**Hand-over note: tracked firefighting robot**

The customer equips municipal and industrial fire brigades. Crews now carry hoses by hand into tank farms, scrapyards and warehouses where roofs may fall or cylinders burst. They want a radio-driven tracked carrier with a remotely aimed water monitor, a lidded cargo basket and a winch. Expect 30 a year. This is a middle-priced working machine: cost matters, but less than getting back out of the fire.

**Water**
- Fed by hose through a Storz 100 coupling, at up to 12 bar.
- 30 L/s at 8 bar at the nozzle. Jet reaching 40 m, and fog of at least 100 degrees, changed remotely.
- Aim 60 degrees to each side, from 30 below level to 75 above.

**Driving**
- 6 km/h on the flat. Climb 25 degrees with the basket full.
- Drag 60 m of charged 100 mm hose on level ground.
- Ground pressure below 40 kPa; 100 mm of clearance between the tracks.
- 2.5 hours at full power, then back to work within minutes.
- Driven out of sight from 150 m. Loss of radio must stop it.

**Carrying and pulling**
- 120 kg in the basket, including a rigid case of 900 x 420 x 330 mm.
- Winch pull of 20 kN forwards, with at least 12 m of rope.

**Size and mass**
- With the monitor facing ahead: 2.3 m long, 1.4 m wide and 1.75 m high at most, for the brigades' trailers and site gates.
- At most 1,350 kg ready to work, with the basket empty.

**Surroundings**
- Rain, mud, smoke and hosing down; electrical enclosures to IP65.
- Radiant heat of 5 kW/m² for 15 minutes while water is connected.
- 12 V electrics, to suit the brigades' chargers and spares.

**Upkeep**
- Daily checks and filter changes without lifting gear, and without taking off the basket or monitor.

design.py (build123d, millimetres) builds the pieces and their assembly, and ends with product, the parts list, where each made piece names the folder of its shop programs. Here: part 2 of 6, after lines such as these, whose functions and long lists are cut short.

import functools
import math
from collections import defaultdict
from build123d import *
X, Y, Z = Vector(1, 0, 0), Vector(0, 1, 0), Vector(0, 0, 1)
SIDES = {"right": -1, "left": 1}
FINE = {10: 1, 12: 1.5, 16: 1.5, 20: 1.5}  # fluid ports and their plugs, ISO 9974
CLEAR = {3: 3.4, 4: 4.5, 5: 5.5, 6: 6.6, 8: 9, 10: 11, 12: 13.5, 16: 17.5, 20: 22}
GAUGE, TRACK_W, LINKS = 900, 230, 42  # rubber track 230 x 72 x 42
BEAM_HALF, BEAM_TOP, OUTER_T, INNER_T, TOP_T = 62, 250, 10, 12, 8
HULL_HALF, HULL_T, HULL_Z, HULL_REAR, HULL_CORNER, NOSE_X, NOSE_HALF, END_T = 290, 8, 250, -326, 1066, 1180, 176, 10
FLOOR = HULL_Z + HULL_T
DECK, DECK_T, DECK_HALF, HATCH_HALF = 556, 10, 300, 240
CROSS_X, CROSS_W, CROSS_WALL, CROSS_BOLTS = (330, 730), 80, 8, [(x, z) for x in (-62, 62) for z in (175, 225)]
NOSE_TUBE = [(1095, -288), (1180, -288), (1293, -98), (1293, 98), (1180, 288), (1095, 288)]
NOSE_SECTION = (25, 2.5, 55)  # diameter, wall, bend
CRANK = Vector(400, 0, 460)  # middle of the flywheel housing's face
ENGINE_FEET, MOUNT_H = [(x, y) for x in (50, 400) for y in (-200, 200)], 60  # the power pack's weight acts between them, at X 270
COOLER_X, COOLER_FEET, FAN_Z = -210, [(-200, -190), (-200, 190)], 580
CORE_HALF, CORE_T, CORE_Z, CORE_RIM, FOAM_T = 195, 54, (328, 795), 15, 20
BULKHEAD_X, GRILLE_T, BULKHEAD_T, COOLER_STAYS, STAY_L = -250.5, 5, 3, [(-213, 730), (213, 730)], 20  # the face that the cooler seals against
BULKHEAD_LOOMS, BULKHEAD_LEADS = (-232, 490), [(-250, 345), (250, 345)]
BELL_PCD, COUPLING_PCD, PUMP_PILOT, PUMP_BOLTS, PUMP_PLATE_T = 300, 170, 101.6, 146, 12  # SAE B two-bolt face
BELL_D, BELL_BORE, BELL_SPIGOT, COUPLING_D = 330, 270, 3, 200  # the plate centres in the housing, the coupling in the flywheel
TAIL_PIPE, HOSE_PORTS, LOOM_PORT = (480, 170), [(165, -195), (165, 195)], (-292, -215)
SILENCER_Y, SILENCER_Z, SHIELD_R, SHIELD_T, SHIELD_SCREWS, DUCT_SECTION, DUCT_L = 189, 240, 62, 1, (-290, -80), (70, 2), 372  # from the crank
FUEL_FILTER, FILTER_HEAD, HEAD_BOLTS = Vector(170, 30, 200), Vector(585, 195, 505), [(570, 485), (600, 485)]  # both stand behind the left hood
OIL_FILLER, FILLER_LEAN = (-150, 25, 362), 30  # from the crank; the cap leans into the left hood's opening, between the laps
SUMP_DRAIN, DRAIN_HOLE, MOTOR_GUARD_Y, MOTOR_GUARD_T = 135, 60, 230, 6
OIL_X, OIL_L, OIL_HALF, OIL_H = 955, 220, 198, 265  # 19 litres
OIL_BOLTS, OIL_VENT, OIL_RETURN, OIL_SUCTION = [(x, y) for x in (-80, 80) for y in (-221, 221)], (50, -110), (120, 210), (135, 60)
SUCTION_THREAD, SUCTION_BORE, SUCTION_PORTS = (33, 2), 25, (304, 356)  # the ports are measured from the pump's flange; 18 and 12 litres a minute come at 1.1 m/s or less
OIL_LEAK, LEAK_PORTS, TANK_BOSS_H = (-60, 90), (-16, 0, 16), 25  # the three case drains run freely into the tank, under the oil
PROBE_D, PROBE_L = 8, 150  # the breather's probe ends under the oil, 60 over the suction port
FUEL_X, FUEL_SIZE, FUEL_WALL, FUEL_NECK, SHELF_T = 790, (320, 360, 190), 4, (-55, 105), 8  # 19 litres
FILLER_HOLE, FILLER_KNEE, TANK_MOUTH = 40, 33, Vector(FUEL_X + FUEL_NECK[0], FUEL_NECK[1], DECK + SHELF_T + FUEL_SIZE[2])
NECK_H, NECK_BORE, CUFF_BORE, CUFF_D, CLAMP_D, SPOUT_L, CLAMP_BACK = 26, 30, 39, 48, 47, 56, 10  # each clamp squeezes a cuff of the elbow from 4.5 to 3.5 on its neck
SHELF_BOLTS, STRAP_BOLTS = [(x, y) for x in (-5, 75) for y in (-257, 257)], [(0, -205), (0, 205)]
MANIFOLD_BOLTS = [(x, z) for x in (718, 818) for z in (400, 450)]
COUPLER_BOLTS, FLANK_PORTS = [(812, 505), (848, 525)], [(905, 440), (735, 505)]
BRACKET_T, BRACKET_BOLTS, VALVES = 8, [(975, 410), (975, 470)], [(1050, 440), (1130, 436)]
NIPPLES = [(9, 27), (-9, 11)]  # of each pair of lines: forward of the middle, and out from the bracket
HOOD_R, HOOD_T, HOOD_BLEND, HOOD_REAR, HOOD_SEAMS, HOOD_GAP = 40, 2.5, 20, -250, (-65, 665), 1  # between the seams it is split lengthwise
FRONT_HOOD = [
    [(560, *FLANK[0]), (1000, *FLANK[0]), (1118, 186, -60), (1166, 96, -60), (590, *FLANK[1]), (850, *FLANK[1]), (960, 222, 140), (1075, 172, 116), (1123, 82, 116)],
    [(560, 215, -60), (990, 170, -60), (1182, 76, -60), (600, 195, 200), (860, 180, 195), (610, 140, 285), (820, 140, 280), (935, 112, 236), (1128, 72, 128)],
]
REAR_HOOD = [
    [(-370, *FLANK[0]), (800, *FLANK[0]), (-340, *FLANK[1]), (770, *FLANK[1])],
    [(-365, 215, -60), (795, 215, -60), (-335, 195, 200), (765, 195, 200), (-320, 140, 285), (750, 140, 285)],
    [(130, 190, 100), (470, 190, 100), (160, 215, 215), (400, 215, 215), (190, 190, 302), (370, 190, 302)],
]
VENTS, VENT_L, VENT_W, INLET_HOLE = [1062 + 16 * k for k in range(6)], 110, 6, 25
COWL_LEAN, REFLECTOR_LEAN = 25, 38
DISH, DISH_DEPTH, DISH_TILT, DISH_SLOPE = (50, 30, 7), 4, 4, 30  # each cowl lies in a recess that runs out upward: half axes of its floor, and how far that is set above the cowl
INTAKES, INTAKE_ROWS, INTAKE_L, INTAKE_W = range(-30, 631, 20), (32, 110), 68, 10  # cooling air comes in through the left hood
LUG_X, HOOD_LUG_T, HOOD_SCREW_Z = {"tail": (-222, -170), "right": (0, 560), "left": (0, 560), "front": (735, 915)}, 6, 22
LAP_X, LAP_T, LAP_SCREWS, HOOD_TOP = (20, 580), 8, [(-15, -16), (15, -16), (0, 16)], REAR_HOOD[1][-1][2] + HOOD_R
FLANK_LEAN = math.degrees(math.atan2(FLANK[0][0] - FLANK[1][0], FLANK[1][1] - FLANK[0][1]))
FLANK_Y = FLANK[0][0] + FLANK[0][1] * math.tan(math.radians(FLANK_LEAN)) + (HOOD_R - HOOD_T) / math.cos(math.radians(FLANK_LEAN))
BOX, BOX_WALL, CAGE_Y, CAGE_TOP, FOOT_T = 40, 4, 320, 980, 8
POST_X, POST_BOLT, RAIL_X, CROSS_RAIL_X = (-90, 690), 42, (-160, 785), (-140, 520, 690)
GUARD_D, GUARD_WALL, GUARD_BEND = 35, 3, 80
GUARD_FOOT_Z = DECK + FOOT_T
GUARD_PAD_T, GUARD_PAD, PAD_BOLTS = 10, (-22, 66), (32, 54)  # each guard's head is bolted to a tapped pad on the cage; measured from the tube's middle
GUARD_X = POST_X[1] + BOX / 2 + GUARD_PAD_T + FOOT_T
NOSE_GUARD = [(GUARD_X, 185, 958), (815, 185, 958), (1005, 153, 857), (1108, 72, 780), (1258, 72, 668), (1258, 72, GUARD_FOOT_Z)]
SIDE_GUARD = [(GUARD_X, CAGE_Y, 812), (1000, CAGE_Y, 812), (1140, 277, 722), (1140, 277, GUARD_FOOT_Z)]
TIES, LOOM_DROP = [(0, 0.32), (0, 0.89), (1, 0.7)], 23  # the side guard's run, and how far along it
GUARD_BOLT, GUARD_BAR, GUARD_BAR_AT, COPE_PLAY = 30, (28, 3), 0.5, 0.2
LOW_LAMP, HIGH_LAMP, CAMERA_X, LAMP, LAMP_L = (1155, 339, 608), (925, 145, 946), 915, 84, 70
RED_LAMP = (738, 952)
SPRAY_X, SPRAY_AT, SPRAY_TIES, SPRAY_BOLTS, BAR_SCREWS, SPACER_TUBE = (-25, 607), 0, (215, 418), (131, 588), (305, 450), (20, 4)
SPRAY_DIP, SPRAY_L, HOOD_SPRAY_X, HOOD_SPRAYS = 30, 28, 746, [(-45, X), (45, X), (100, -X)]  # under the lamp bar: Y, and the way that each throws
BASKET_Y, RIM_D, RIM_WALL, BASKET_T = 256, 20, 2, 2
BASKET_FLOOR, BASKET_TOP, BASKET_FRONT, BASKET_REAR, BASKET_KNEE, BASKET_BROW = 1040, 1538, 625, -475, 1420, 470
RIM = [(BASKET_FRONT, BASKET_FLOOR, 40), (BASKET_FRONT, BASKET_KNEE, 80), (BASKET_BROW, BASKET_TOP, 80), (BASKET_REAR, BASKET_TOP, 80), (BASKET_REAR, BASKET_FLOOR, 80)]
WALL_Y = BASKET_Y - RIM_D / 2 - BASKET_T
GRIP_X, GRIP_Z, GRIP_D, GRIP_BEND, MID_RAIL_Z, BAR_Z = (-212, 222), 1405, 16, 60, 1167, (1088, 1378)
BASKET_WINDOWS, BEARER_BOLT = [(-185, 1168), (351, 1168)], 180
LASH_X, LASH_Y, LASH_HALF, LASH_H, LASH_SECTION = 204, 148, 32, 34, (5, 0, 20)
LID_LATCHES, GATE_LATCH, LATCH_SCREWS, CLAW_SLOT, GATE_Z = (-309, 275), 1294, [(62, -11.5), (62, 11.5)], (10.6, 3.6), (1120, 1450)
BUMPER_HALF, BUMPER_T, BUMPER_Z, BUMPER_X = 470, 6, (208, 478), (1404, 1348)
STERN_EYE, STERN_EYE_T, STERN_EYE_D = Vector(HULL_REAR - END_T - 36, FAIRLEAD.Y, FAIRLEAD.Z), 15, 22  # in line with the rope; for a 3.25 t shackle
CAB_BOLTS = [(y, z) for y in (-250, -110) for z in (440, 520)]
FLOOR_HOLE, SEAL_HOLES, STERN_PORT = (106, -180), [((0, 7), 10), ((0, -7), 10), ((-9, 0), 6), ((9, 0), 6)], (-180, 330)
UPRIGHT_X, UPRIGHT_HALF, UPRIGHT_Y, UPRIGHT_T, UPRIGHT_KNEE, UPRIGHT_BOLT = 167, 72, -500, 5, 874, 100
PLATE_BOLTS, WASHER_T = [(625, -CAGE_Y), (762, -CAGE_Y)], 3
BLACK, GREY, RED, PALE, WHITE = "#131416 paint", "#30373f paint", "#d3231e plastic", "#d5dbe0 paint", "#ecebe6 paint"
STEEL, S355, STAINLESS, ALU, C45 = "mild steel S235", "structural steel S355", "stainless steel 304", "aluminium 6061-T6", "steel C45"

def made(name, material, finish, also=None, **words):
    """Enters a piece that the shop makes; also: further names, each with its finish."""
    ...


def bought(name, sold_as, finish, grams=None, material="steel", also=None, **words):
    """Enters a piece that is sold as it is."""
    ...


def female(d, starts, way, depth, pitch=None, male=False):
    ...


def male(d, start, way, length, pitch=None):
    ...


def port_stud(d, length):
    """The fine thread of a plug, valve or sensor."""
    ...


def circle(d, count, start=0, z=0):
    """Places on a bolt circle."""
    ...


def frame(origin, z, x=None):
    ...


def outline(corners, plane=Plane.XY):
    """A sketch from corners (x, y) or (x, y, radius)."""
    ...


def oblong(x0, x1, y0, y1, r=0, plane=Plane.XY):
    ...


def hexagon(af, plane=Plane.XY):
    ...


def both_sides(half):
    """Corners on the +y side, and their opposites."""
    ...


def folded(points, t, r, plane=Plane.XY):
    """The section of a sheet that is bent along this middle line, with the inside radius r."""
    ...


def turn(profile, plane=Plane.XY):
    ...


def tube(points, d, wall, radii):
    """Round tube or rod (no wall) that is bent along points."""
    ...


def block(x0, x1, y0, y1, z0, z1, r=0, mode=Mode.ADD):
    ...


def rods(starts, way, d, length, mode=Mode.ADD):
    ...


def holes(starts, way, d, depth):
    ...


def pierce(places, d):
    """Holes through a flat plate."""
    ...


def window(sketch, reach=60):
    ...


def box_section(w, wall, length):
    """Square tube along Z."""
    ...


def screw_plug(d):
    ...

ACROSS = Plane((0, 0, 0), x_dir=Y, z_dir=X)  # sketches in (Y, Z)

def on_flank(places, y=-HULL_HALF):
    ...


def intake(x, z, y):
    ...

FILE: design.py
@made("Hull stern", STEEL, BLACK)
def make_hull_stern():
    with BuildPart() as stern:
        extrude(outline([(-HULL_HALF, HULL_Z, 18), (HULL_HALF, HULL_Z, 18), (HULL_HALF, DECK - DECK_T), (-HULL_HALF, DECK - DECK_T)]), END_T)
        pierce(CAB_BOLTS, 10)
        pierce([STERN_PORT], 50)
        for z in range(318, 521, 40):  # air from the cooler's lower half
            window(oblong(-35, 255, z - 14, z + 14, 8))
    return stern.part


@made("Stern eye", S355, BLACK)
def make_stern_eye():
    x, z, stern = STERN_EYE.X, STERN_EYE.Z, HULL_REAR - END_T
    with BuildPart() as eye:  # anchors the robot against the winch's pull, which it takes in its own plane to the floor
        extrude(outline([(-150, HULL_Z), (stern, HULL_Z), (stern, z + 30), (x - 30, z + 30, 28), (x - 30, z - 30, 20), (stern - 14, HULL_Z - 50, 20), (-220, HULL_Z - 50, 40), (-150, HULL_Z - 15)]), STERN_EYE_T)
        pierce([(x, z)], STERN_EYE_D)
    return eye.part


def cage_bolts():
    return [(x + dx, s * CAGE_Y) for x in POST_X for dx in (-POST_BOLT, POST_BOLT) for s in (-1, 1)]


def guard_feet():
    return [(g[-1][0], s * g[-1][1]) for g in (NOSE_GUARD, SIDE_GUARD) for s in (-1, 1)]


@made("Deck", STEEL, BLACK)
def make_deck():
    ears = [(x, 62) for x in POST_X] + [(UPRIGHT_X, 120)]
    edge = [c for x, w in sorted(ears) for c in ((x - w - 10, DECK_HALF, 6), (x - w, 348, 10), (x + w, 348, 10), (x + w + 10, DECK_HALF, 6))]
    with BuildPart() as deck:
        extrude(outline(both_sides([(HULL_REAR - END_T, DECK_HALF, 6), *edge, (1188, DECK_HALF, 55), (1306, 102, 55)])), DECK_T)
        window(outline(both_sides([(BULKHEAD_X, HATCH_HALF, 10), (1075, HATCH_HALF, 10), (1130, 120, 20)])))
        pierce(cage_bolts() + [(UPRIGHT_X + dx, -CAGE_Y) for dx in (-UPRIGHT_BOLT, UPRIGHT_BOLT)], 10)
        pierce([(x + GUARD_BOLT, y) for x, y in guard_feet()] + [(FUEL_X + x, y) for x, y in SHELF_BOLTS], 8)
        pierce([LOOM_PORT], 60)
    return deck.part


@made("Nose tube", STEEL, BLACK)
def make_nose_tube():
    with BuildPart() as nose:
        add(tube(NOSE_TUBE, *NOSE_SECTION))
    return nose.part


@bought("Tube plug", "ribbed plug for tube 25 x 2.5", "#17181a plastic", 4, "TPE")
def make_tube_plug():
    with BuildPart() as plug:
        turn([(0, -10), (9.5, -10), (10.3, -8), (10.3, 0), (12, 0), (12, 3, 2), (0, 3)])
    return plug.part


CROSS_HALF = GAUGE / 2 - BEAM_HALF - 2 * INNER_T


@made("Cross beam", S355, BLACK)
def make_cross_beam():
    with BuildPart() as beam:
        box_section(CROSS_W, CROSS_WALL, 2 * CROSS_HALF)
    return beam.part


@made("Beam flange", S355, BLACK)
def make_beam_flange():
    with BuildPart() as flange:
        extrude(oblong(-84, 84, 150, HULL_Z + 12, 10), INNER_T)
        pierce(CROSS_BOLTS, CLEAR[12])
    return flange.part


@made("Rear grille", STEEL, BLACK)
def make_rear_grille():
    with BuildPart() as grille:
        extrude(outline([(y, z, *r) for z, y, *r in both_sides([(0, 281), (205, 270, 35), (325, 168, 35)])]), GRILLE_T)
        for z in range(6, CORE_Z[1] - CORE_RIM - DECK, 16):
            for side in (-1, 1):
                window(oblong(side * 5, side * (CORE_HALF - CORE_RIM), z, z + 11, 3))
        pierce([(y, z - DECK) for y, z in COOLER_STAYS], CLEAR[6])
    return grille.part


@made("Cooler bulkhead", STEEL, BLACK)
def make_cooler_bulkhead():
    half, top = HULL_HALF - HULL_T, DECK - DECK_T
    with BuildPart() as bulkhead:  # with the grille, it keeps the hot air from coming back round the cooler
        extrude(outline([(-half, FLOOR, 10), (half, FLOOR, 10), (half, top), (-half, top)]), BULKHEAD_T)
        window(core_face(CORE_RIM))
        pierce([BULKHEAD_LOOMS], 60)
        pierce(BULKHEAD_LEADS, 30)
    return bulkhead.part


def core_face(inset):
    return oblong(inset - CORE_HALF, CORE_HALF - inset, CORE_Z[0] + inset, CORE_Z[1] - inset, 4)


@bought("Cooler seal", "self-adhesive EPDM foam strip 15 x 20", "black rubber", 60, "foam")
def make_cooler_seal():
    with BuildPart() as seal:  # drawn free; the cooler squeezes it by a third
        extrude(core_face(0), FOAM_T)
        window(core_face(CORE_RIM))
    return seal.part


@made("Exhaust duct", STEEL, BLACK)
def make_exhaust_duct():
    with BuildPart() as duct:  # shuts the tail pipe off from the hoses
        add(tube([(0, 0, 0), (0, 0, DUCT_L)], *DUCT_SECTION, 0))
    return duct.part


@made("Motor guard", STEEL, BLACK)
def make_motor_guard():
    sole, beam, foot = 121, HULL_Z - CROSS_W - MOTOR_GUARD_T / 2, ENGINE_FEET[0][0]
    with BuildPart() as skid:  # runs under a track motor and its hoses, from the floor to the cross beam
        extrude(folded([(-110, HULL_Z), (-110, sole + 50), (-60, sole), (110, sole), (CROSS_X[0] - 50, beam), (CROSS_X[0] + 10, beam)], MOTOR_GUARD_T, 8, Plane.XZ), 80, both=True)
        window(oblong(foot - 18, foot + 18, -48, 48, 16, Plane.XY.offset(sole)), MOTOR_GUARD_T)  # lets mud out, and a socket reach the engine mount
    return skid.part


@made("Hood lug", STEEL, BLACK)
def make_hood_lug():
    lean = math.radians(FLANK_LEAN)
    wall = lambda z: (-z * math.tan(lean) - HOOD_LUG_T / 2 / math.cos(lean), z)
    with BuildPart() as lug:
        extrude(folded([(-40, HOOD_LUG_T / 2), wall(HOOD_LUG_T / 2), wall(42)], HOOD_LUG_T, HOOD_LUG_T, ACROSS), 15, both=True)
        holes([(0, -HOOD_SCREW_Z * math.tan(lean), HOOD_SCREW_Z)], Vector(0, -math.cos(lean), -math.sin(lean)), 6, HOOD_LUG_T)
    return lug.part


# ---------------------------------------------------------------- hoods

@functools.cache
def hood_skin(which, r):
    """The solid that lies within r of a hood's corners, with its creases blended."""
    cores = [ConvexPolyhedron([(x, s * y, z) for x, y, z in part for s in (1, -1)], align=None) for part in {"front": FRONT_HOOD, "rear": REAR_HOOD}[which]]
    first, *others = [offset(core, r, kind=Kind.ARC) for core in cores]
    skin = first + others
    normals = defaultdict(list)
    for face in skin.faces():
        for edge in face.edges():
            normals[edge].append(face.normal_at(edge @ 0.5))
    creases = [edge for edge, sides in normals.items() if sides[0].get_angle(sides[-1]) > 1 and (edge @ 0.5).Z > 0]
    skin = skin.fillet(HOOD_BLEND + HOOD_R - r, creases)
    return skin - [seat * dish(HOOD_R - r) for seat in inlet_seats()] if which == "front" else skin


def dish(deeper):
    """The recess round a cowl, or the face that lies so much deeper."""
    (long, wide, up), slope = DISH, math.radians(DISH_SLOPE)
    floor = deeper * math.tan(slope / 2)
    return Solid.make_loft([Wire([Edge.make_ellipse(long + more, wide + more, Plane((-up, 0, z)))]) for more, z in ((floor, -deeper), (floor + (deeper + 10) / math.tan(slope), 10))], True)


def hood_screws(which):
    """Where each screw meets the outside of a hood, and the way out."""
    for x in LUG_X[which]:
        for s in [SIDES[which]] if which in SIDES else SIDES.values():
            out = Y.rotate(Axis.X, FLANK_LEAN * s) * s
            yield Vector(x, s * (FLANK_Y - HOOD_SCREW_Z * math.tan(math.radians(FLANK_LEAN))), HOOD_SCREW_Z) + out * HOOD_T, out


def lap_screws(side):
    return [Vector(x + dx, y, HOOD_TOP) for x in LAP_X for dx, y in LAP_SCREWS if y * side > 0]


def inlet_seats():
    """The floor of the recess in each cheek of the nose; X runs down it."""
    for s in (-1, 1):
        a, b, c, d = (Vector(x, s * y, z) for x, y, z in (FRONT_HOOD[0][k] for k in (2, 3, 7, 8)))
        out = (b - a).cross(c - a).normalized() * -s
        at, out = (a * 0.58 + b * 0.42) * 0.4 + (c * 0.58 + d * 0.42) * 0.6 + out * (HOOD_R - DISH_DEPTH), out.rotate(Axis((0, 0, 0), Z.cross(out)), DISH_TILT)
        yield frame(at, out, out * out.Z - Z) * Rot(0, 0, -s * COWL_LEAN)


def filler_seat():
    """Where the fuel filler comes through the front hood's left shoulder, and the way out."""
    a, b, c = (Vector(FRONT_HOOD[1][k]) for k in (3, 4, 6))
    out, knee = (c - a).cross(b - a).normalized(), TANK_MOUTH + Z * (FILLER_KNEE - DECK)
    return knee + out * ((a - knee).dot(out) + HOOD_R), out


def hood(which, x0, x1):
    mould, side = "front" if which == "front" else "rear", SIDES.get(which, 0)
    outside, inside = hood_skin(mould, HOOD_R), hood_skin(mould, HOOD_R - HOOD_T)
    with BuildPart() as shell:
        add(outside)
        add(inside, mode=Mode.SUBTRACT)
        block(x0, x1, *((side * HOOD_GAP / 2, side * 400) if side else (-400, 400)), HOOD_GAP, 400, mode=Mode.INTERSECT)
        if side:
            holes(lap_screws(side), -Z, CLEAR[6], HOOD_T)
        for at, out in hood_screws(which):
            holes([at], -out, CLEAR[6], HOOD_T)
    return shell.part


@made("Front hood", "ASA", RED)
def make_front_hood():
    shell = hood("front", HOOD_SEAMS[1] + HOOD_GAP, 1400)
    with BuildPart() as front:
        add(shell)
        for x in VENTS:
            window(oblong(x - VENT_W / 2, x + VENT_W / 2, -VENT_L / 2, VENT_L / 2, VENT_W / 2), 400)
        for seat in map(Plane, inlet_seats()):
            holes([seat.origin], -seat.z_dir, INLET_HOLE, HOOD_T)
        at, out = filler_seat()
        holes([at + out * 3], -out, FILLER_HOLE, HOOD_T + 8)
    return front.part


@made("Tail hood", "ASA", RED)
def make_tail_hood():
    return hood("tail", HOOD_REAR, HOOD_SEAMS[0] - HOOD_GAP)


@made("Right hood", "ASA", RED)
def make_right_hood():
    return hood("right", *HOOD_SEAMS)


@made("Left hood", "ASA", RED)
def make_left_hood():
    shell = hood("left", *HOOD_SEAMS)
    with BuildPart() as left:  # comes out between the cage's posts, and opens all four filters and the fillers for coolant, engine oil and hydraulic oil
        add(shell)
        window([intake(x, z, FLANK_Y) for x in INTAKES for z in INTAKE_ROWS], 20)
    return left.part


@made("Hood lap", "aluminium 5052-H32", "aluminium")
def make_hood_lap():
    with BuildPart() as lap:  # joins the two halves from below
        extrude(oblong(-28, 28, -28, 28, 6), LAP_T)
        pierce(LAP_SCREWS, 6)
    return lap.part


@bought("Air inlet", "push-in vent cowl for a 25 mm hole", "#1a1b1e rubber", 40, "rubber EPDM")
def make_air_inlet():
    with BuildPart() as cowl:
        for z, length, width in ((0, 42, 26), (10, 37, 22), (20, 24, 12)):
            with BuildSketch(Plane.XY.offset(z)):
                Ellipse(length, width)
        loft()
        turn([(0, -7), (12, -7), (13.2, -HOOD_T - 0.1), (12.4, -HOOD_T - 0.1), (12.4, 0), (0, 0)])
        holes([Z * -7], Z, 18, 22)
        holes([Z * 8], X, 10, 45)
    return cowl.part


@bought("Reflector", "self-adhesive white reflector 48 x 15", "#f3e6d8 plastic", 2, "PVC")
def make_reflector():
    with BuildPart() as strip:  # it lies on the rounded brow of a cheek, about X
        extrude(Face(Wire.make_circle(HOOD_R + 1.5, ACROSS), [Wire.make_circle(HOOD_R, ACROSS)]), 52)
        block(4, 52, -7.5, 7.5, 0, 2 * HOOD_R, 3, Mode.INTERSECT)
    return strip.part


# ---------------------------------------------------------------- power pack

ENGINE = "three-cylinder diesel engine 18.5 kW at 3000 rpm with starter, 60 A alternator, CAN governor, header tank, filters and lagged silencer"
PUMP = "tandem piston pump 2 x 14 cm3 with 12 V proportional control, 6 cm3 charge pump with its relief and check valves, and 4 cm3 gear pump, SAE B"
COOLER = "water and oil cooler with fan motor 12 V 200 W"
FOOT_Z = FLOOR + MOUNT_H - CRANK.Z


def about_x(d, count, start=0, x=0):
    return [Vector(x, p.X, p.Y) for p in circle(d, count, start)]

@bought("Engine", ENGINE, "#3b4b63 paint", 78000, threads=female(10, about_x(BELL_PCD, 6, 30), -X, 20) + female(10, [(x - CRANK.X, y, FOOT_Z) for x, y in ENGINE_FEET], Z, 10))
def make_engine():
    with BuildPart() as engine:
        extrude(outline([(y, z, r) for z, y, r in both_sides([(-110, 105, 10), (40, 112, 30), (110, 85, 30), (230, 85, 4)])], ACROSS.offset(-450)), 385)
        block(-420, -110, -88, 88, -188, -110, 25)  # sump
        block(-440, -80, -95, 95, 230, 315, 12)  # head
        extrude(outline([(-62, 315), (62, 315), (52, 380, 18), (-52, 380, 18)], ACROSS.offset(-425)), 330)
        turn([(0, 0), (18, 0), (18, 28), (22, 28), (22, 42), (0, 42)], Plane(OIL_FILLER, z_dir=Z.rotate(Axis.X, -FILLER_LEAN)))
        block(-478, -450, -125, 100, -90, 190, 10)  # gear case
        rods([(-478, 0, 0), (-478, 0, 135)], -X, 115, 24)
        block(-400, -260, -160, -80, 70, 170, 10)  # injection pump
        block(-400, -120, -135, -90, 245, 290, 12)
        block(-400, -110, 90, 135, 240, 285, 12)
        rods([(SUMP_DRAIN - CRANK.X, 0, -188)], -Z, 24, 8)
        block(-70, FUEL_FILTER.X + 22, FUEL_FILTER.Y - 22, FUEL_FILTER.Y + 22, FUEL_FILTER.Z, FUEL_FILTER.Z + 20, 4)  # arm and head of the fuel filter
        rods([(0, 0, 0)], -X, BELL_D, 70)
        for x, y in ENGINE_FEET:  # one pair on the block, one on the flywheel housing
            web = min(x - CRANK.X, -35)
            block(web - 35, x - CRANK.X + 30, math.copysign(105, y), math.copysign(232, y), FOOT_Z, FOOT_Z + 10, 8)
            extrude(outline([(math.copysign(v, y), z) for v, z in ((105, FOOT_Z), (175, FOOT_Z), (130, -60), (105, -60))], ACROSS.offset(web)), 25, both=True)
        holes([(x - CRANK.X, y, FOOT_Z) for x, y in ENGINE_FEET], Z, 10, 10)
        holes([(0, 0, 0)], -X, BELL_BORE, 55)
        holes([(0, 0, 0)], -X, 60.1, 120)
        holes(about_x(BELL_PCD, 6, 30), -X, 10, 20)
    return engine.part


@bought("Flywheel", ENGINE, "steel", 17000, threads=female(8, about_x(COUPLING_PCD, 6, x=-30), -X, 16))
def make_flywheel():
    with BuildPart() as wheel:
        turn([(0, -119.5), (30, -119.5), (30, -54.5), (130, -54.5), (130, -25), (COUPLING_D / 2 + 0.02, -25), (COUPLING_D / 2 + 0.02, -30), (0, -30)], ACROSS)
        holes(about_x(COUPLING_PCD, 6, x=-30), -X, 8, 16)
    return wheel.part


@bought("Starter", ENGINE, "zinc steel", 4000)
def make_starter():
    with BuildPart() as starter:
        rods([(-70, 152, 25)], -X, 78, 190)
        rods([(-70, 150, 80)], -X, 46, 110)
    return starter.part


@bought("Alternator", ENGINE, "aluminium", 4500, "aluminium")
def make_alternator():
    with BuildPart() as alternator:
        turn([(0, -500), (32, -500), (32, -478), (15, -478), (15, -470), (58, -470, 12), (58, -350, 18), (0, -350)], Plane((0, 172, 150), x_dir=Y, z_dir=X))
        block(-440, -400, 85, 130, 135, 165)
    return alternator.part


@bought("Air filter", ENGINE, "#1a1b1e plastic", 1500, "PP")
def make_air_filter():
    with BuildPart() as cleaner:
        turn([(0, 0), (55, 0, 10), (55, 60), (50, 62), (50, 250, 12), (0, 250)], Plane((55, -20, 290), x_dir=X, z_dir=-Y).offset(-90))
        add(tube([(30, -116, 268), (-120, -116, 268)], 36, 0, 0))
    return cleaner.part


@bought("Oil filter", ENGINE, "#e2e2dc paint", 500, also={"Fuel filter": "#d8b23a paint"})
def make_filter():
    with BuildPart() as can:
        turn([(0, 0), (20, 0), (20, 10), (38, 10), (38, 95, 12), (0, 95)])
    return can.part


@bought("Header tank", ENGINE, "aluminium", 500, "aluminium")
def make_header_tank():
    with BuildPart() as tank:  # the highest point of the cooling system, with its pressure cap
        block(-500, -405, 95, 180, 270, 350, 10)
        rods([(-430, 135, 350)], Z, 40, 18)
    return tank.part


@bought("Governor", ENGINE, "#1a1b1e paint", 600, "aluminium")
def make_governor():
    with BuildPart() as governor:  # sets the injection pump's rack, from idle to 3000 rpm
        block(-385, -315, -155, -95, 170, 220, 8)
    return governor.part


SHIELD_SEATS = [Vector(x, SILENCER_Y + SHIELD_R - SHIELD_T / 2, SILENCER_Z) for x in SHIELD_SCREWS]


@bought("Silencer", ENGINE, "stainless steel", 6500, STAINLESS, threads=female(6, SHIELD_SEATS, -Y, 10))
def make_silencer():
    x, y = TAIL_PIPE[0] - CRANK.X, TAIL_PIPE[1]
    with BuildPart() as silencer:
        turn([(0, 0), (52, 0, 12), (52, 290, 12), (0, 290)], Plane((-330, SILENCER_Y, SILENCER_Z), x_dir=Y, z_dir=X))
        rods([(-255, 135, 262)], Y, 40, 40)
        add(tube([(-50, y, SILENCER_Z), (x, y, SILENCER_Z), (x, y, HULL_Z - 45 - CRANK.Z)], 40, 0, 60))
        rods(SHIELD_SEATS, -Y, 22, 14)
        holes(SHIELD_SEATS, -Y, 6, 10)
    return silencer.part


@made("Heat shield", STAINLESS, "stainless steel")
def make_heat_shield():
    r, flat = SHIELD_R, SHIELD_R * math.tan(math.pi / 8)
    section = [(SILENCER_Y + y, SILENCER_Z + z) for y, z in ((r - 29, -flat - 29), (r, -flat), (r, flat), (flat, r), (-40, r))]
    with BuildPart() as shield:  # bright sheet between exhaust and hood, with the intake air on both its sides
        extrude(folded(section, SHIELD_T, 1.5, ACROSS.offset(-340)), 455)
        holes(SHIELD_SEATS, Y, CLEAR[6], SHIELD_T)
    return shield.part


@bought("Rubber mount", "rubber bobbin 70 x 60, M10", "#1a1b1e rubber", 420, threads=male(10, Z * MOUNT_H, Z, 10) + female(10, [(0, 0, 0)], Z, 18))
def make_rubber_mount():
    with BuildPart() as mount:
        turn([(0, 18), (5, 18), (5, 0), (35, 0), (35, 5), (29, MOUNT_H / 2, 60), (35, MOUNT_H - 5), (35, MOUNT_H), (5, MOUNT_H), (5, MOUNT_H + 10), (0, MOUNT_H + 10)])
    return mount.part


@bought("Cooler stay", "rubber bobbin 25 x 20, M6", "#1a1b1e rubber", 30, threads=female(6, [(0, 0, 0)], Z, 8) + female(6, [Z * STAY_L], -Z, 8))
def make_cooler_stay():
    with BuildPart() as stay:
        turn([(0, 8), (3, 8), (3, 0), (12.5, 0), (12.5, STAY_L), (3, STAY_L), (3, STAY_L - 8), (0, STAY_L - 8)])
    return stay.part


@bought("Pump coupling", "flywheel flange coupling, nylon, with splined hub", "#e6dfc6 plastic", 1100, "PA6")
def make_pump_coupling():
    with BuildPart() as coupling:
        turn([(0, -30), (COUPLING_D / 2 - 0.5, -30), (COUPLING_D / 2, -29.5), (COUPLING_D / 2, -20), (45, -18), (40, -3), (0, -3)], ACROSS)
        window(hexagon(20.1, ACROSS))
        holes(about_x(COUPLING_PCD, 6, x=-30), X, CLEAR[8], 12)
        holes(about_x(COUPLING_PCD, 6, x=-19.99), X, 22, 4)
    return coupling.part


SPIGOT_R, PILOT_LEAD = BELL_BORE / 2 - 0.04, 1.5
PLATE_OUTSIDE = [(SPIGOT_R - 0.5, -BELL_SPIGOT), (SPIGOT_R, 0.5 - BELL_SPIGOT), (SPIGOT_R, 0), (BELL_D / 2, 0)]


@made("Pump plate", STEEL, BLACK)
def make_pump_plate():
    with BuildPart() as plate:
        turn([(PUMP_PILOT / 2, -BELL_SPIGOT), *PLATE_OUTSIDE, (BELL_D / 2, PUMP_PLATE_T), (PUMP_PILOT / 2 + PILOT_LEAD, PUMP_PLATE_T), (PUMP_PILOT / 2, PUMP_PLATE_T - PILOT_LEAD)])
        pierce(circle(BELL_PCD, 6, 30), CLEAR[10])
        pierce(circle(PUMP_BOLTS, 2), 12)
    return plate.part


@bought("Pump", PUMP, "#2a6aa0 paint", 27000)
def make_pump():
    with BuildPart() as pump:
        rods([(0, 0, 0)], -X, PUMP_PILOT - 0.05, 9.5)
        extrude(outline([(-110, 0, 18), (0, -75, 60), (110, 0, 18), (0, 75, 60)], ACROSS), 14)
        rods([(14, 0, 0)], X, 104, 46)
        for x in (60, 175):
            block(x, x + 105, -72, 72, -66, 40, 14)
            block(x + 20, x + 85, -40, 40, 40, 72, 5)
            rods([(x + 52, -85, 57)], Y, 30, 170)  # the two control coils
        rods([(160, 0, 0)], X, 110, 20)
        rods([(280, 0, 0)], X, 80, 60)
        for x in SUCTION_PORTS:  # the charge pump feeds both loops through the housing; the gear pump feeds the manifold
            block(x - 24, x + 24, -45, 45, -52, 52, 6)
        holes(about_x(PUMP_BOLTS, 2), X, CLEAR[12], 14)
        holes([(-9.5, 0, 0)], X, 25.1, 80)
        holes([(19.9, 0, 0)], X, 35.2, 20.2)
    return pump.part


@bought("Pump shaft", PUMP, "steel", 480)
def make_pump_shaft():
    with BuildPart() as shaft:
        rods([(-14, 0, 0)], X, 25, 84)
        rods([(20, 0, 0)], X, 35, 20)
        extrude(hexagon(20, ACROSS.offset(-14)), -26)
    return shaft.part


@bought("Cooler", COOLER, "aluminium", 14000, "aluminium", threads=female(10, [(x - COOLER_X, y, FLOOR + MOUNT_H - FAN_Z) for x, y in COOLER_FEET], Z, 10))
def make_cooler():
    low, high, half, ear = FLOOR + MOUNT_H - FAN_Z, CORE_Z[1] - FAN_Z, CORE_T / 2, BULKHEAD_X + STAY_L - COOLER_X
    with BuildPart() as cooler:
        block(-half, half, -CORE_HALF, CORE_HALF, low + 10, high)
        for z in range(-200, 170, 24):
            block(-28, -21, -175, 175, z, z + 12, mode=Mode.SUBTRACT)
        for y, z in COOLER_STAYS:
            block(ear, ear + 3, y - 19, y + 19, z - FAN_Z - 16, z - FAN_Z + 16)
            holes([(ear, y, z - FAN_Z)], X, CLEAR[6], 3)
        block(-half, 45, -228, 228, low, low + 10, 8)
        turn([(178, 27), (186, 27), (186, 82), (178, 82)], ACROSS)
        block(76, 82, -180, 180, -12, 12)
        for r in range(54, 170, 14):  # finger guard
            turn([(r, 78), (r + 3, 78), (r + 3, 81), (r, 81)], ACROSS)
        turn([(0, 84), (45, 84), (45, 60), (6.05, 60), (6.05, 78), (0, 78)], ACROSS)
        holes([(0, 0, 0)], X, 12.1, 78)
        holes([(x - COOLER_X, y, low) for x, y in COOLER_FEET], Z, 10, 10)
    return cooler.part


@bought("Fan", COOLER, "#1a1b1e plastic", 900, "PA6")
def make_fan():
    blade = Solid.make_box(3, 130, 44).moved(Pos(-1.5, 40, -22)).rotate(Axis.Y, 25).moved(Pos(44, 0, 0))
    with BuildPart() as fan:
        turn([(0, 30), (48, 30), (48, 59.5), (6, 59.5), (6, 77.5), (0, 77.5)], ACROSS)
        add([blade.rotate(Axis.X, 360 * k / 7) for k in range(7)])
    return fan.part


@bought("Valve manifold", "valve manifold, brake release and two auxiliary circuits, 12 V 2 A coils", "aluminium", 5500, "aluminium", threads=female(8, on_flank(MANIFOLD_BOLTS, 0), Y, 16))
def make_valve_manifold():
    (x0, z0), (x1, z1) = MANIFOLD_BOLTS[0], MANIFOLD_BOLTS[-1]
    with BuildPart() as manifold:
        block(x0 - 22, x1 + 18, 0, 70, z0 - 25, z1 + 20, 3)
        rods([(x0 + k * (x1 - x0) / 2, 70, (z0 + z1) / 2) for k in range(3)], Y, 38, 60)
        holes(on_flank(MANIFOLD_BOLTS, 0), Y, 8, 16)
    return manifold.part


@made("Oil tank trough", STEEL, BLACK)
def make_oil_tank_trough():
    x = OIL_L / 2 - 7.5
    with BuildPart() as trough:
        extrude(folded([(-x, OIL_H - 9), (-x, 11.5), (x - 1.5, 11.5)], 3, 3, Plane.XZ), OIL_HALF - 3, both=True)
        fillet(trough.edges().filter_by(Axis.X).group_by(Axis.Z)[-1], 3)
        holes([(-x - 1.5, *port) for port in (OIL_RETURN, OIL_LEAK)], X, 24, 3)
        holes([(-x - 1.5, *OIL_SUCTION)], X, SUCTION_THREAD[0] + 3, 3)
        holes([Z * 10], Z, 24, 3)  # drain
    return trough.part


@made("Oil tank end", STEEL, BLACK)
def make_oil_tank_end():
    y = OIL_HALF - 3
    with BuildPart() as end:
        extrude(outline([(-y, 6), (y, 6), (y, OIL_H - 9, 3), (-y, OIL_H - 9, 3)]), 3)
    return end.part


@made("Oil tank saddle", STEEL, BLACK)
def make_oil_tank_saddle():
    half = [(1.5, OIL_HALF + 38), (1.5, OIL_HALF - 1.5), (OIL_H - 7.5, OIL_HALF - 1.5)]
    with BuildPart() as saddle:
        extrude(folded([(y, z) for z, y in both_sides(half)], 3, 3, ACROSS), OIL_L / 2, both=True)
        holes([(x, y, 0) for x, y in OIL_BOLTS], Z, CLEAR[8], 3)
        holes([(*OIL_VENT, OIL_H - 9)], Z, 24, 3)
    return saddle.part


def tank_boss(d):
    with BuildPart() as boss:
        turn([(0, 0), (d / 2 + 10, 0), (d / 2 + 10, TANK_BOSS_H - 1), (d / 2 + 9, TANK_BOSS_H), (0, TANK_BOSS_H)])
        pierce([(0, 0)], d)
    return boss.part


@made("Tank boss", STEEL, BLACK)
def make_tank_boss():
    return tank_boss(20)


@made("Suction boss", STEEL, BLACK, threads=female(SUCTION_THREAD[0], [Z * TANK_BOSS_H], -Z, TANK_BOSS_H, SUCTION_THREAD[1]))
def make_suction_boss():
    return tank_boss(SUCTION_THREAD[0])


def screw_on(d, length, neck=20):
    """A can on a threaded neck."""
    with BuildPart() as can:
        turn([(6, -14), (neck / 2, -14), (neck / 2, 0), (d / 2, 0), (d / 2, length, d / 8), (0, length), (0, 8), (6, 8)])
    return can.part


@bought("Return filter", "return filter 25 micron with filling coupling, M20 x 1.5", "#e2e2dc paint", 900, threads=port_stud(20, 14))
def make_return_filter():
    return screw_on(80, 95)


HEAD_SEATS = [p - FILTER_HEAD for p in on_flank(HEAD_BOLTS, HULL_HALF - HULL_T)]


@bought("Filter head", "wall-mounted filter head with bypass", "aluminium", 600, "aluminium", threads=female(20, [(0, 0, 0)], -Z, 16, FINE[20]) + female(8, HEAD_SEATS, -Y, 16))
def make_filter_head():
    with BuildPart() as head:
        block(-30, 30, -32, HEAD_SEATS[0].Y, -40, 0, 4)
        holes([(0, 0, 0)], -Z, 20, 16)
        holes(HEAD_SEATS, -Y, 8, 16)
    return head.part


@bought("Tank drain plug", "screw plug DIN 908 M20 x 1.5 with sealing ring", "zinc steel", 45, threads=port_stud(20, 12))
def make_tank_drain_plug():
    return screw_plug(20)


@bought("Breather", f"breather with oil temperature sensor and low-level contact in a probe {PROBE_L} long, M20 x 1.5", "#1a1b1e plastic", 150, threads=port_stud(20, 14))
def make_breather():
    with BuildPart() as breather:
        add(screw_on(56, 45))
        rods([Z * -PROBE_L], Z, PROBE_D, PROBE_L + 8)
    return breather.part


PUMP_X, BOSS_FACE = CRANK.X + PUMP_PLATE_T, OIL_X + 6 - OIL_L / 2 - TANK_BOSS_H


@bought("Suction valve", "suction stop valve DN25, adjustable M33 x 2 stud, with two outlets for 19 mm hose", "brass", 900, "brass", threads=male(SUCTION_THREAD[0], (0, 0, 0), -Z, 18, SUCTION_THREAD[1]))
def make_suction_valve():
    stud, outlets = SUCTION_THREAD[0] / 2, [Z * (BOSS_FACE - PUMP_X - x) for x in SUCTION_PORTS]
    end = outlets[0].Z + 20
    with BuildPart() as valve:
        turn([(0, -18), (stud, -18), (stud, 0), (26, 0), (26, 36), (20, 38), (20, end, 4), (0, end)])
        rods(outlets, X, 28, 40)
        rods([Z * 19], X, 12, 38)  # the stem
        holes([Z * -18], Z, SUCTION_BORE, end + 12)
        holes(outlets, X, 19, 40)
    return valve.part


@bought("Drain union", "open union for three drain hoses, M20 x 1.5", "zinc steel", 200, threads=port_stud(20, 14))
def make_drain_union():
    return screw_on(56, 25)


@bought("Return union", "hose union with check valve, M20 x 1.5", "zinc steel", 120, threads=port_stud(20, 14))
def make_return_union():
    return screw_on(28, 30)


@made("Fuel shelf", STEEL, BLACK)
def make_fuel_shelf():
    with BuildPart() as shelf:
        extrude(outline(both_sides([(-150, 175, 20), (-25, 175, 10), (-25, 272, 8), (95, 272, 8), (95, 175, 10), (150, 175, 20)])), SHELF_T)
        pierce(SHELF_BOLTS, CLEAR[8])
        pierce(STRAP_BOLTS, 8)
    return shelf.part


def fuel_body(inset):
    """The tank's outside, or the room so far within it: two lobes, a waist for the strap, and the beaded filler neck."""
    (length, width, height), r, neck, top = FUEL_SIZE, 25, FILLER_HOLE / 2 - inset, NECK_H - inset
    with BuildPart() as body:
        for x0, x1, less in ((-length / 2, -8.5, 0), (8.5, length / 2, 0), (-70, 70, 8)):
            box = Solid.make_box(x1 - x0 - 2 * inset, width - 2 * (inset + less), height - 2 * (inset + less), Plane((x0 + inset, inset + less - width / 2, inset + less)))
            add(box.fillet(r - inset - less, box.edges()))
        turn([(0, -inset - 1), (neck + 6, -inset - 1), (neck + 6, -inset), (neck, -inset, inset), (neck, 16), (neck + 0.4, 17.5), (neck, 19), (neck, top, 6 - inset), (0, top)], Plane((*FUEL_NECK, height)))
    return body.part


@made("Fuel tank", "HDPE", "#e9e7de plastic")
def make_fuel_tank():
    outside, inside = fuel_body(0), fuel_body(FUEL_WALL)
    with BuildPart() as tank:
        add(outside)
        add(inside, mode=Mode.SUBTRACT)
        holes([(*FUEL_NECK, FUEL_SIZE[2] + NECK_H)], -Z, NECK_BORE, FUEL_WALL + 2)
    return tank.part


def barb(wall):
    """The corners of a rubber neck that snaps into a filler hole."""
    r = FILLER_HOLE / 2
    return [(r - 0.5, -wall - 6), (r + 0.7, -wall - 0.1), (r - 0.1, -wall - 0.1), (r - 0.1, 0)]


@bought("Tank elbow", "filler elbow for two necks of 40, with pick-up, return and level sender", "#1a1b1e rubber", 250, "rubber NBR")
def make_tank_elbow():
    knee, out, cuff = Z * FILLER_KNEE, filler_seat()[1], CUFF_D / 2
    with BuildPart() as elbow:
        turn([(0, 0), (cuff, 0), (cuff, 16), (27, 19), (27, 74, 6), (0, 74)])
        rods([knee + out * 6], out, CUFF_D, SPOUT_L - 6)
        holes([(0, 0, 0)], Z, CUFF_BORE, NECK_H)
        holes([(0, 0, 0)], Z, 33, 65)
        holes([knee], out, 30, SPOUT_L)
        holes([knee + out * SPOUT_L], -out, CUFF_BORE, NECK_H)
        rods([(0, -8, 66)], -Z, 8, FUEL_SIZE[2] + 51)
    return elbow.part


@bought("Hose clamp", "worm-drive hose clamp DIN 3017, 32 to 50, 9 wide, stainless", "stainless steel", 20, STAINLESS)
def make_hose_clamp():
    r = CLAMP_D / 2
    with BuildPart() as clamp:
        turn([(r, -4.5), (r + 0.8, -4.5), (r + 0.8, 4.5), (r, 4.5)])
        block(-9, 9, r + 0.6, r + 9.5, -5, 5)
        extrude(hexagon(7, Plane((-9, r + 5.5, 0), z_dir=-X)), 6)
    return clamp.part


@bought("Fuel cap", "push-in filler neck with vented screw cap", "#1a1b1e rubber", 150, "rubber NBR")
def make_fuel_cap():
    with BuildPart() as cap:
        turn([(15, -67), (19, -67), (20, -64), (20, -HOOD_T - 8), *barb(HOOD_T), (28, 0), (28, 3), (22, 3), (22, 6), (27, 6), (27, 22, 4), (0, 22), (0, 16), (15, 16)])
    return cap.part


@made("Tank strap", STEEL, "zinc steel")
def make_tank_strap():
    y, top = FUEL_SIZE[1] / 2 - 7, FUEL_SIZE[2] - 7
    with BuildPart() as strap:
        extrude(folded([(b, a) for a, b in both_sides([(1, 220), (1, y), (top, y)])], 2, 2, ACROSS), 15, both=True)
        holes([(x, y, 0) for x, y in STRAP_BOLTS], Z, CLEAR[8], 2)
    return strap.part


# ---------------------------------------------------------------- fittings on the right flank

@bought("Multi-coupler", "hydraulic multi-coupler, two lines", "#b9a24e paint", 2600)
def make_multi_coupler():
    with BuildPart() as coupler:
        extrude(outline([(790, 484, 14), (872, 484, 14), (880, 560, 20), (866, 604, 14), (784, 600, 14)], Plane.XZ.offset(12)), 42)
        block(797, 866, -12, 0, 490, 540, 4)
        rods([(868, -34, z) for z in (520, 572)], X, 28, 24)
        block(752, 800, -44, -20, 585, 640, 5)
        holes(on_flank(COUPLER_BOLTS, 0), -Y, CLEAR[8], 54)
    return coupler.part


@made("Valve bracket", STEEL, BLACK)
def make_valve_bracket():
    with BuildPart() as bracket:
        extrude(oblong(958, 1162, 392, 488, 8), BRACKET_T)
        pierce(BRACKET_BOLTS, CLEAR[8])
        pierce([(x, z + dz) for x, z in VALVES for dz in (-25, 25)], 6)
    return bracket.part


def valve_block(w, h, nipples):
    with BuildPart() as valve:
        extrude(oblong(-w / 2, w / 2, -h / 2, h / 2, 4), 38)
        for at, way in nipples:
            turn([(0, -1), (10, -1), (10, 12), (8, 12), (8, 26), (0, 26)], Plane(at, z_dir=way))
        pierce([(0, -25), (0, 25)], CLEAR[6])
        holes([(0, -25, 38), (0, 25, 38)], -Z, 11, 9.99)
    return valve.part


@bought("Diverter valve", "diverter valve for two lines, four ports G3/8, 12 V 2 A", "#b8c6d0 paint", 900, "aluminium")
def make_diverter_valve():
    return valve_block(52, 96, [((x, s * 48, depth), Y * s) for x, depth in NIPPLES for s in (-1, 1)])


@bought("Coupler block", "block with two quick couplers G3/8, each on its own line", "#aeb6bf paint", 900, "aluminium")
def make_coupler_block():
    return valve_block(56, 82, [((28, y, 19), X) for y in (18, -16)] + [((x, 41, depth), Y) for x, depth in NIPPLES])


# ---------------------------------------------------------------- cage

RAIL_Z = CAGE_TOP - BOX / 2


@bought("Rail plug", "ribbed plug for square tube 40 x 4", "#17181a plastic", 12, "TPE")
def make_rail_plug():
    inside = BOX / 2 - BOX_WALL + 0.3
    with BuildPart() as plug:
        block(-BOX / 2, BOX / 2, -BOX / 2, BOX / 2, 0, 3, 1.5 * BOX_WALL)
        block(-inside, inside, -inside, inside, -10, 0, BOX_WALL / 2)
    return plug.part


@made("Cage post", STEEL, BLACK)
def make_cage_post():
    with BuildPart() as post:
        box_section(BOX, BOX_WALL, CAGE_TOP - BOX - GUARD_FOOT_Z)
    return post.part


@made("Post foot", STEEL, BLACK)
def make_post_foot():
    with BuildPart() as foot:
        extrude(oblong(-58, 58, -27, 27, 8), FOOT_T)
        pierce([(-POST_BOLT, 0), (POST_BOLT, 0)], CLEAR[10])
        pierce([(0, 0)], 9)  # vents the post
    return foot.part


def rail(span, level=(), sleeved=()):
    """Square tube along Z, with holes (place, size) along its X; sleeved: each M10 bolt, and the side where its sleeve enters."""
    with BuildPart() as bar:
        box_section(BOX, BOX_WALL, span[1] - span[0])
        for at, d in level:
            holes([Z * (at - span[0]) - X * BOX / 2], X, d, BOX)
        for at, out in sleeved:
            for d, depth in ((CLEAR[10], BOX), (SPACER_TUBE[0] + 0.5, BOX_WALL)):
                holes([Z * (at - span[0]) + out * BOX / 2], -out, d, depth)
    return bar.part


@made("Left rail", STEEL, BLACK)
def make_left_rail():
    return rail(RAIL_X)


@made("Right rail", STEEL, BLACK)
def make_right_rail():
    return rail(RAIL_X, level=[(RED_LAMP[0], CLEAR[6])], sleeved=[(x, -X) for x in SPRAY_TIES] + [(x, Y) for x, _ in PLATE_BOLTS])


CROSS_RAIL_HALF = CAGE_Y - BOX / 2


@made("Cross rail", STEEL, BLACK)
def make_cross_rail():
    return rail((-CROSS_RAIL_HALF, CROSS_RAIL_HALF), sleeved=[(y, Y) for y in (-BEARER_BOLT, BEARER_BOLT)])


@made("Front rail", STEEL, BLACK)
def make_front_rail():
    return rail((-CROSS_RAIL_HALF, CROSS_RAIL_HALF))


def guard_path(points, side):
    return [(x, side * y, z) for x, y, z in points]


def guard(points, side):
    with BuildPart() as hoop:
        add(tube(guard_path(points, side), GUARD_D, GUARD_WALL, GUARD_BEND))
    return hoop.part


@made("Right nose guard", STEEL, BLACK)
def make_right_nose_guard():
    return guard(NOSE_GUARD, -1)


@made("Left nose guard", STEEL, BLACK)
def make_left_nose_guard():
    return guard(NOSE_GUARD, 1)


@made("Right side guard", STEEL, BLACK)
def make_right_side_guard():
    return guard(SIDE_GUARD, -1)


@made("Left side guard", STEEL, BLACK)
def make_left_side_guard():
    return guard(SIDE_GUARD, 1)


def coped(d, wall, half, mate):
    """A tube along X, notched at both ends for upright tubes of the size mate."""
    reach = half - math.sqrt(((mate + COPE_PLAY) / 2) ** 2 - (0.4 * d) ** 2)
    with BuildPart() as bar:
        add(tube([(-reach, 0, 0), (reach, 0, 0)], d, wall, 0))
        pierce([(-half, 0), (half, 0)], mate + COPE_PLAY)
    return bar.part


@made("Guard bar", STEEL, BLACK)
def make_guard_bar():
    return coped(*GUARD_BAR, NOSE_GUARD[-1][1], GUARD_D)


def tie_places(side):
    """X lies along the side guard, Z upward."""
    points = [Vector(p) for p in guard_path(SIDE_GUARD, side)]
    runs = [(points[k], points[k + 1] - points[k], share) for k, share in TIES]
    return [frame(start + run * share, run.cross(Z).cross(run), run) for start, run, share in runs]


@bought("Cable tie", "cable tie 4.8 x 200", "#e6e6e0 plastic", 2, "PA6", flexible=True)
def make_cable_tie():
    with BuildPart() as tie:
        for more, mode in ((1.2, Mode.ADD), (0, Mode.SUBTRACT)):
            with BuildSketch(ACROSS) as loop:
                Circle(GUARD_D / 2 + more)
                with Locations((0, -LOOM_DROP)):
                    Circle(5 + more)
                make_hull()
            extrude(loop.sketch, 2.4, both=True, mode=mode)
        block(-3.5, 3.5, -3.5, 3.5, GUARD_D / 2 + 0.5, GUARD_D / 2 + 5)
    return tie.part


@made("Guard foot", STEEL, BLACK)
def make_guard_foot():
    with BuildPart() as foot:
        extrude(outline([(-23, -24, 18), (GUARD_BOLT + 14, -16, 12), (GUARD_BOLT + 14, 16, 12), (-23, 24, 18)]), FOOT_T)
        pierce([(0, 0), (GUARD_BOLT, 0)], CLEAR[8])
    return foot.part


def guard_flange(t, half, hole):
    with BuildPart() as flange:
        extrude(oblong(*GUARD_PAD, -half, half, 6), t)
        pierce([(x, 0) for x in PAD_BOLTS], hole)
    return flange.part


@made("Guard pad", STEEL, BLACK)
def make_guard_pad():
    return guard_flange(GUARD_PAD_T, 12, 8)


@made("Side guard head", STEEL, BLACK)
def make_side_guard_head():
    return guard_flange(FOOT_T, -GUARD_PAD[0], CLEAR[8])


@made("Nose guard head", STEEL, BLACK)
def make_nose_guard_head():
    y, (low, end) = NOSE_GUARD[0][1], GUARD_PAD
    with BuildPart() as head:  # joins both nose guards and the lamp bar
        extrude(oblong(-y - end, y + end, low, -low, 6), FOOT_T)
        pierce([(s * (y + x), 0) for x in PAD_BOLTS for s in (-1, 1)], CLEAR[8])
    return head.part


@made("Lamp shelf", STEEL, BLACK)
def make_lamp_shelf():
    x, y = LOW_LAMP[0] - SIDE_GUARD[-1][0], LOW_LAMP[1] - SIDE_GUARD[-1][1]
    with BuildPart() as shelf:
        extrude(outline([(-14, 6), (14, 6), (x + 24, y - 20, 10), (x + 24, y + 24, 10), (x - 24, y + 24, 10)]), 5)
        pierce([(0, 0)], GUARD_D + 0.4)
        pierce([(x, y)], CLEAR[8])
    return shelf.part


@made("Lamp bar", STEEL, BLACK)
def make_lamp_bar():
    x, y, _ = HIGH_LAMP
    with BuildPart() as bar:
        extrude(outline(both_sides([(GUARD_X, 150), (x - 35, 150, 10), (x - 15, y + 22, 8), (x + 22, y + 22, 10)])), 6)
        window(oblong(HOOD_SPRAY_X + 14, x - 45, -110, 110, 20))
        pierce([(x, -y), (x, y), (CAMERA_X, 0)], CLEAR[8])
        pierce([(HOOD_SPRAY_X, v) for v, _ in HOOD_SPRAYS], 10)
    return bar.part


WORK_LAMP, RED_LAMP_NAME = "work light with LEDs and a sealed socket, 12 V 18 W, IP67", "red warning light with LEDs, 12 V 5 W, IP67"


@bought("Work lamp", WORK_LAMP, BLACK, 550, "aluminium", threads=female(8, [(0, 0, 0)], Z, 14))
def make_work_lamp():
    half, mid, front = LAMP / 2, LAMP / 2 + 5, Plane((LAMP_L / 2, 0, LAMP / 2 + 5), x_dir=Y, z_dir=X)
    with BuildPart() as lamp:
        extrude(oblong(-half, half, -half, half, 8, front), -22)
        extrude(outline([(-35, mid - 24, 6), (14, mid - 38), (14, mid + 38), (-35, mid + 24, 6)], Plane.XZ), half - 4, both=True)
        for y in range(-27, 28, 9):
            block(-36, -18, y - 2, y + 2, 0, 2 * mid, mode=Mode.SUBTRACT)
        rods([(0, 0, 0)], Z, 28, 18)
        extrude(oblong(-30, 30, -33, 33, 5, front), -5, mode=Mode.SUBTRACT)
        holes([(0, 0, 0)], Z, 8, 14)
    return lamp.part


def lens(w, h, plane):
    """A lamp's glass with its crossed grooves."""
    with BuildPart() as glass:
        extrude(oblong(-w / 2, w / 2, -h / 2, h / 2, 5, plane), 4)
        for turn_by in (45, -45):
            ribs = Plane(plane.origin + plane.z_dir * 4, x_dir=plane.x_dir.rotate(Axis((0, 0, 0), plane.z_dir), turn_by), z_dir=plane.z_dir)
            extrude([oblong(u - 1.2, u + 1.2, -60, 60, 0, ribs) for u in range(-28, 29, 14)], -1.5, mode=Mode.SUBTRACT)
    return glass.part


@bought("Lamp lens", WORK_LAMP, "#e8e8e4 plastic", 30, "PC")
def make_lamp_lens():
    return lens(60, 66, Plane((LAMP_L / 2 - 5, 0, LAMP / 2 + 5), x_dir=Y, z_dir=X))


@bought("Amber marker", "amber marker light with LEDs, 12 V 2 W", "#f07a22 plastic", 70, "PC")
def make_amber_marker():
    with BuildPart() as marker:
        block(-12, 22, -12, 12, -3, 0, 3)
        extrude(oblong(-34, 34, -36, -2, 12, ACROSS.offset(20)), 16)
        pierce([(0, 0)], CLEAR[8])
    return marker.part


@bought("Camera", "driving camera 12 V 3 W with coaxial video socket and infrared lamps, IP68", "#23262c paint", 420, "aluminium", threads=female(8, [(0, 0, 0)], Z, 14))
def make_camera():
    with BuildPart() as camera:
        turn([(0, -55), (27, -55, 8), (27, 20), (30, 22), (30, 52), (26, 52), (26, 45), (9, 45), (9, 48), (0, 49)], Plane((0, 0, 40), x_dir=Y, z_dir=X))
        rods([p + Z * 40 for p in about_x(36, 8, x=44)], X, 6, 4)
        rods([(0, 0, 0)], Z, 24, 18)
        holes([(0, 0, 0)], Z, 8, 14)
    return camera.part


@bought("Warning lamp", RED_LAMP_NAME, "#c9ccd0 paint", 120, "aluminium", threads=female(6, [(0, 0, 0)], Z, 12))
def make_warning_lamp():
    with BuildPart() as lamp:
        extrude(oblong(-14, 56, -56, 8, 4), 18)
        extrude(oblong(-9, 51, -51, 3, 5, Plane.XY.offset(18)), -4, mode=Mode.SUBTRACT)
        holes([(0, 0, 0)], Z, 6, 12)
    return lamp.part


@bought("Warning lens", RED_LAMP_NAME, "#a8262c plastic", 20, "PC")
def make_warning_lens():
    return lens(60, 54, Plane((21, -24, 14)))


# ---------------------------------------------------------------- basket

RIM_JOINT = 100

RIM_PATH = [(RIM_JOINT + 0.3, BASKET_FLOOR, 0), *((x, z, 0) for x, z, _ in RIM), (RIM_JOINT - 0.3, BASKET_FLOOR, 0)]
RIM_RADII = [0, *(r for _, _, r in RIM), 0]
GRIP_PATH = [(GRIP_X[0], BASKET_TOP - RIM_D / 2, 0), (GRIP_X[0], GRIP_Z, 0), (GRIP_X[1], GRIP_Z, 0), (GRIP_X[1], BASKET_TOP - RIM_D / 2, 0)]
FRONT_WALL, CLAW_Y = BASKET_FRONT - RIM_D / 2, WALL_Y + BASKET_T + 6.5
HOOK_PATH, HOOK_SECTION = [(0, 0, 0), (0, -160, 0), (48, -160, 0), (48, -125, 0)], (6, 0, 15)


@made("Basket rim", STEEL, BLACK)
def make_basket_rim():
    with BuildPart() as rim:
        add(tube(RIM_PATH, RIM_D, RIM_WALL, RIM_RADII))
    return rim.part


@made("Basket grip", STEEL, BLACK)
def make_basket_grip():
    with BuildPart() as grip:
        add(tube(GRIP_PATH, GRIP_D, RIM_WALL, GRIP_BEND))
    return grip.part


@made("Basket rail", STEEL, BLACK)
def make_basket_rail():
    with BuildPart() as bar:
        add(tube([(BASKET_REAR + RIM_D / 2, 0, 0), (FRONT_WALL, 0, 0)], GRIP_D, RIM_WALL, 0))
    return bar.part


@made("Basket bar", STEEL, BLACK)
def make_basket_bar():
    return coped(RIM_D, RIM_WALL, BASKET_Y, RIM_D)


@made("Tie hook", STEEL, BLACK)
def make_tie_hook():
    with BuildPart() as hook:
        add(tube(HOOK_PATH, *HOOK_SECTION))
    return hook.part


LASH_PATH = [(-LASH_HALF, 0, 0), (-LASH_HALF, LASH_H, 0), (LASH_HALF, LASH_H, 0), (LASH_HALF, 0, 0)]


@made("Lashing eye", STEEL, BLACK)
def make_lashing_eye():
    with BuildPart() as eye:
        add(tube(LASH_PATH, *LASH_SECTION))
    return eye.part


def latch_seats():
    """Where each latch crosses the rim's middle line, and the way from there into the wall."""
    return [(Vector(x, BASKET_TOP), -Y) for x in LID_LATCHES] + [(Vector(BASKET_REAR, GATE_LATCH), X)]


@made("Basket side", STEEL, BLACK)
def make_basket_side():
    with BuildPart() as side:
        extrude(outline(RIM), BASKET_T)
        window(oblong(FRONT_WALL, FRONT_WALL + 50, 0, 2000))
        window(oblong(*GRIP_X, GRIP_Z, BASKET_TOP + 100, GRIP_BEND))
        for x, z in BASKET_WINDOWS:
            window(oblong(x - 81, x + 81, z - 67, z + 67, 22))
        for at, way in latch_seats():  # slots, so that each latch is set to its claw's hole
            window([oblong(s - CLEAR[5] / 2, s + CLEAR[5] / 2, across - 5, across + 5, CLEAR[5] / 2, Plane(at, x_dir=way, z_dir=Z)) for s, across in LATCH_SCREWS])
    return side.part


@made("Basket floor", STEEL, BLACK)
def make_basket_floor():
    front, low, rear = FRONT_WALL - 1, BASKET_FLOOR + 1, BASKET_REAR + 6
    with BuildPart() as floor:
        extrude(folded([(front, BAR_Z[1] + 5), (front, low + 14), (front - 14, low), (rear + 52, low), (rear, low + 52), (rear, GATE_Z[0] + 20)], BASKET_T, 2, Plane.XZ), WALL_Y, both=True)
        holes([(x, y, BASKET_FLOOR) for x in (-300, 200) for y in (-150, 150)], Z, 20, BASKET_T)  # drains
    return floor.part


@made("Basket bearer", STEEL, BLACK)
def make_basket_bearer():
    high = BASKET_FLOOR - CAGE_TOP - 2
    with BuildPart() as bearer:
        extrude(folded([(22, 2), (-20, 2), (-20, high), (22, high)], 4, 4, Plane.XZ), WALL_Y - 10, both=True)
        holes([(0, y, 0) for y in (-BEARER_BOLT, BEARER_BOLT)], Z, CLEAR[10], 4)
    return bearer.part


@made("Basket lid", STEEL, "#2c3644 paint")
def make_basket_lid():
    slope = Vector(BASKET_FRONT - BASKET_BROW, BASKET_KNEE - BASKET_TOP).normalized()
    out = RIM_D / 2 + BASKET_T / 2
    brow = Vector(BASKET_BROW - out * slope.Y / (1 + slope.X), BASKET_TOP + out)
    face = Plane((brow.X, 0, brow.Y), x_dir=(slope.X, 0, slope.Y), z_dir=(-slope.Y, 0, slope.X))
    with BuildPart() as lid:
        extrude(folded([(BASKET_REAR + 85, brow.Y), brow, brow + slope * 160], BASKET_T, 2, Plane.XZ), BASKET_Y + 4, both=True)
        fillet(lid.edges().filter_by(lambda e: abs(e.length - BASKET_T) < 1e-6), 10)
        window(outline(both_sides([(170, 150), (128, 105, 15)]), face), 5)
        for x in LID_LATCHES:
            for y in (-CLAW_Y, CLAW_Y):
                window(oblong(x - CLAW_SLOT[0] / 2, x + CLAW_SLOT[0] / 2, y - CLAW_SLOT[1] / 2, y + CLAW_SLOT[1] / 2, 0, Plane.XY.offset(brow.Y)), 5)
    return lid.part


@made("Basket gate", STEEL, BLACK)
def make_basket_gate():
    with BuildPart() as gate:
        extrude(oblong(-BASKET_Y - 4, BASKET_Y + 4, *GATE_Z, 10), BASKET_T)
        window(oblong(-60, 60, GATE_Z[1] - 65, GATE_Z[1] - 30, 17))
        for y in (-CLAW_Y, CLAW_Y):
            window(oblong(y - CLAW_SLOT[1] / 2, y + CLAW_SLOT[1] / 2, GATE_LATCH - CLAW_SLOT[0] / 2, GATE_LATCH + CLAW_SLOT[0] / 2))
    return gate.part


@bought("Toggle latch", "toggle latch with claw, stainless", "stainless steel", 75, STAINLESS)
def make_toggle_latch():
    over, top = RIM_D + 1, -RIM_D / 2 - BASKET_T
    with BuildPart() as latch:
        block(28, 70, -17, 17, 0, 3, 3)
        extrude(outline([(20, over + 5), (30, 3), (66, 3), (74, 18), (50, over + 5)], Plane.XZ), 6, both=True)
        block(top - 3, 40, -5, 5, over, over + 3)
        block(top - 3, top, -9, 9, 5, over + 3)
        block(top, top + 1.8, -5, 5, 5, 8)  # the claw's tooth
        rods([(42, -12, 15)], Y, 6, 24)
        pierce(LATCH_SCREWS, CLEAR[5])
    return latch.part


# ---------------------------------------------------------------- bumper and winch

def bumper_face(z, behind=0):
    """X of the bumper's leaning face at this height, or of a face so far behind it."""
    lean = (BUMPER_X[1] - BUMPER_X[0]) / (BUMPER_Z[1] - BUMPER_Z[0])
    return BUMPER_X[0] + lean * (z - BUMPER_Z[0]) - behind * math.hypot(1, lean)
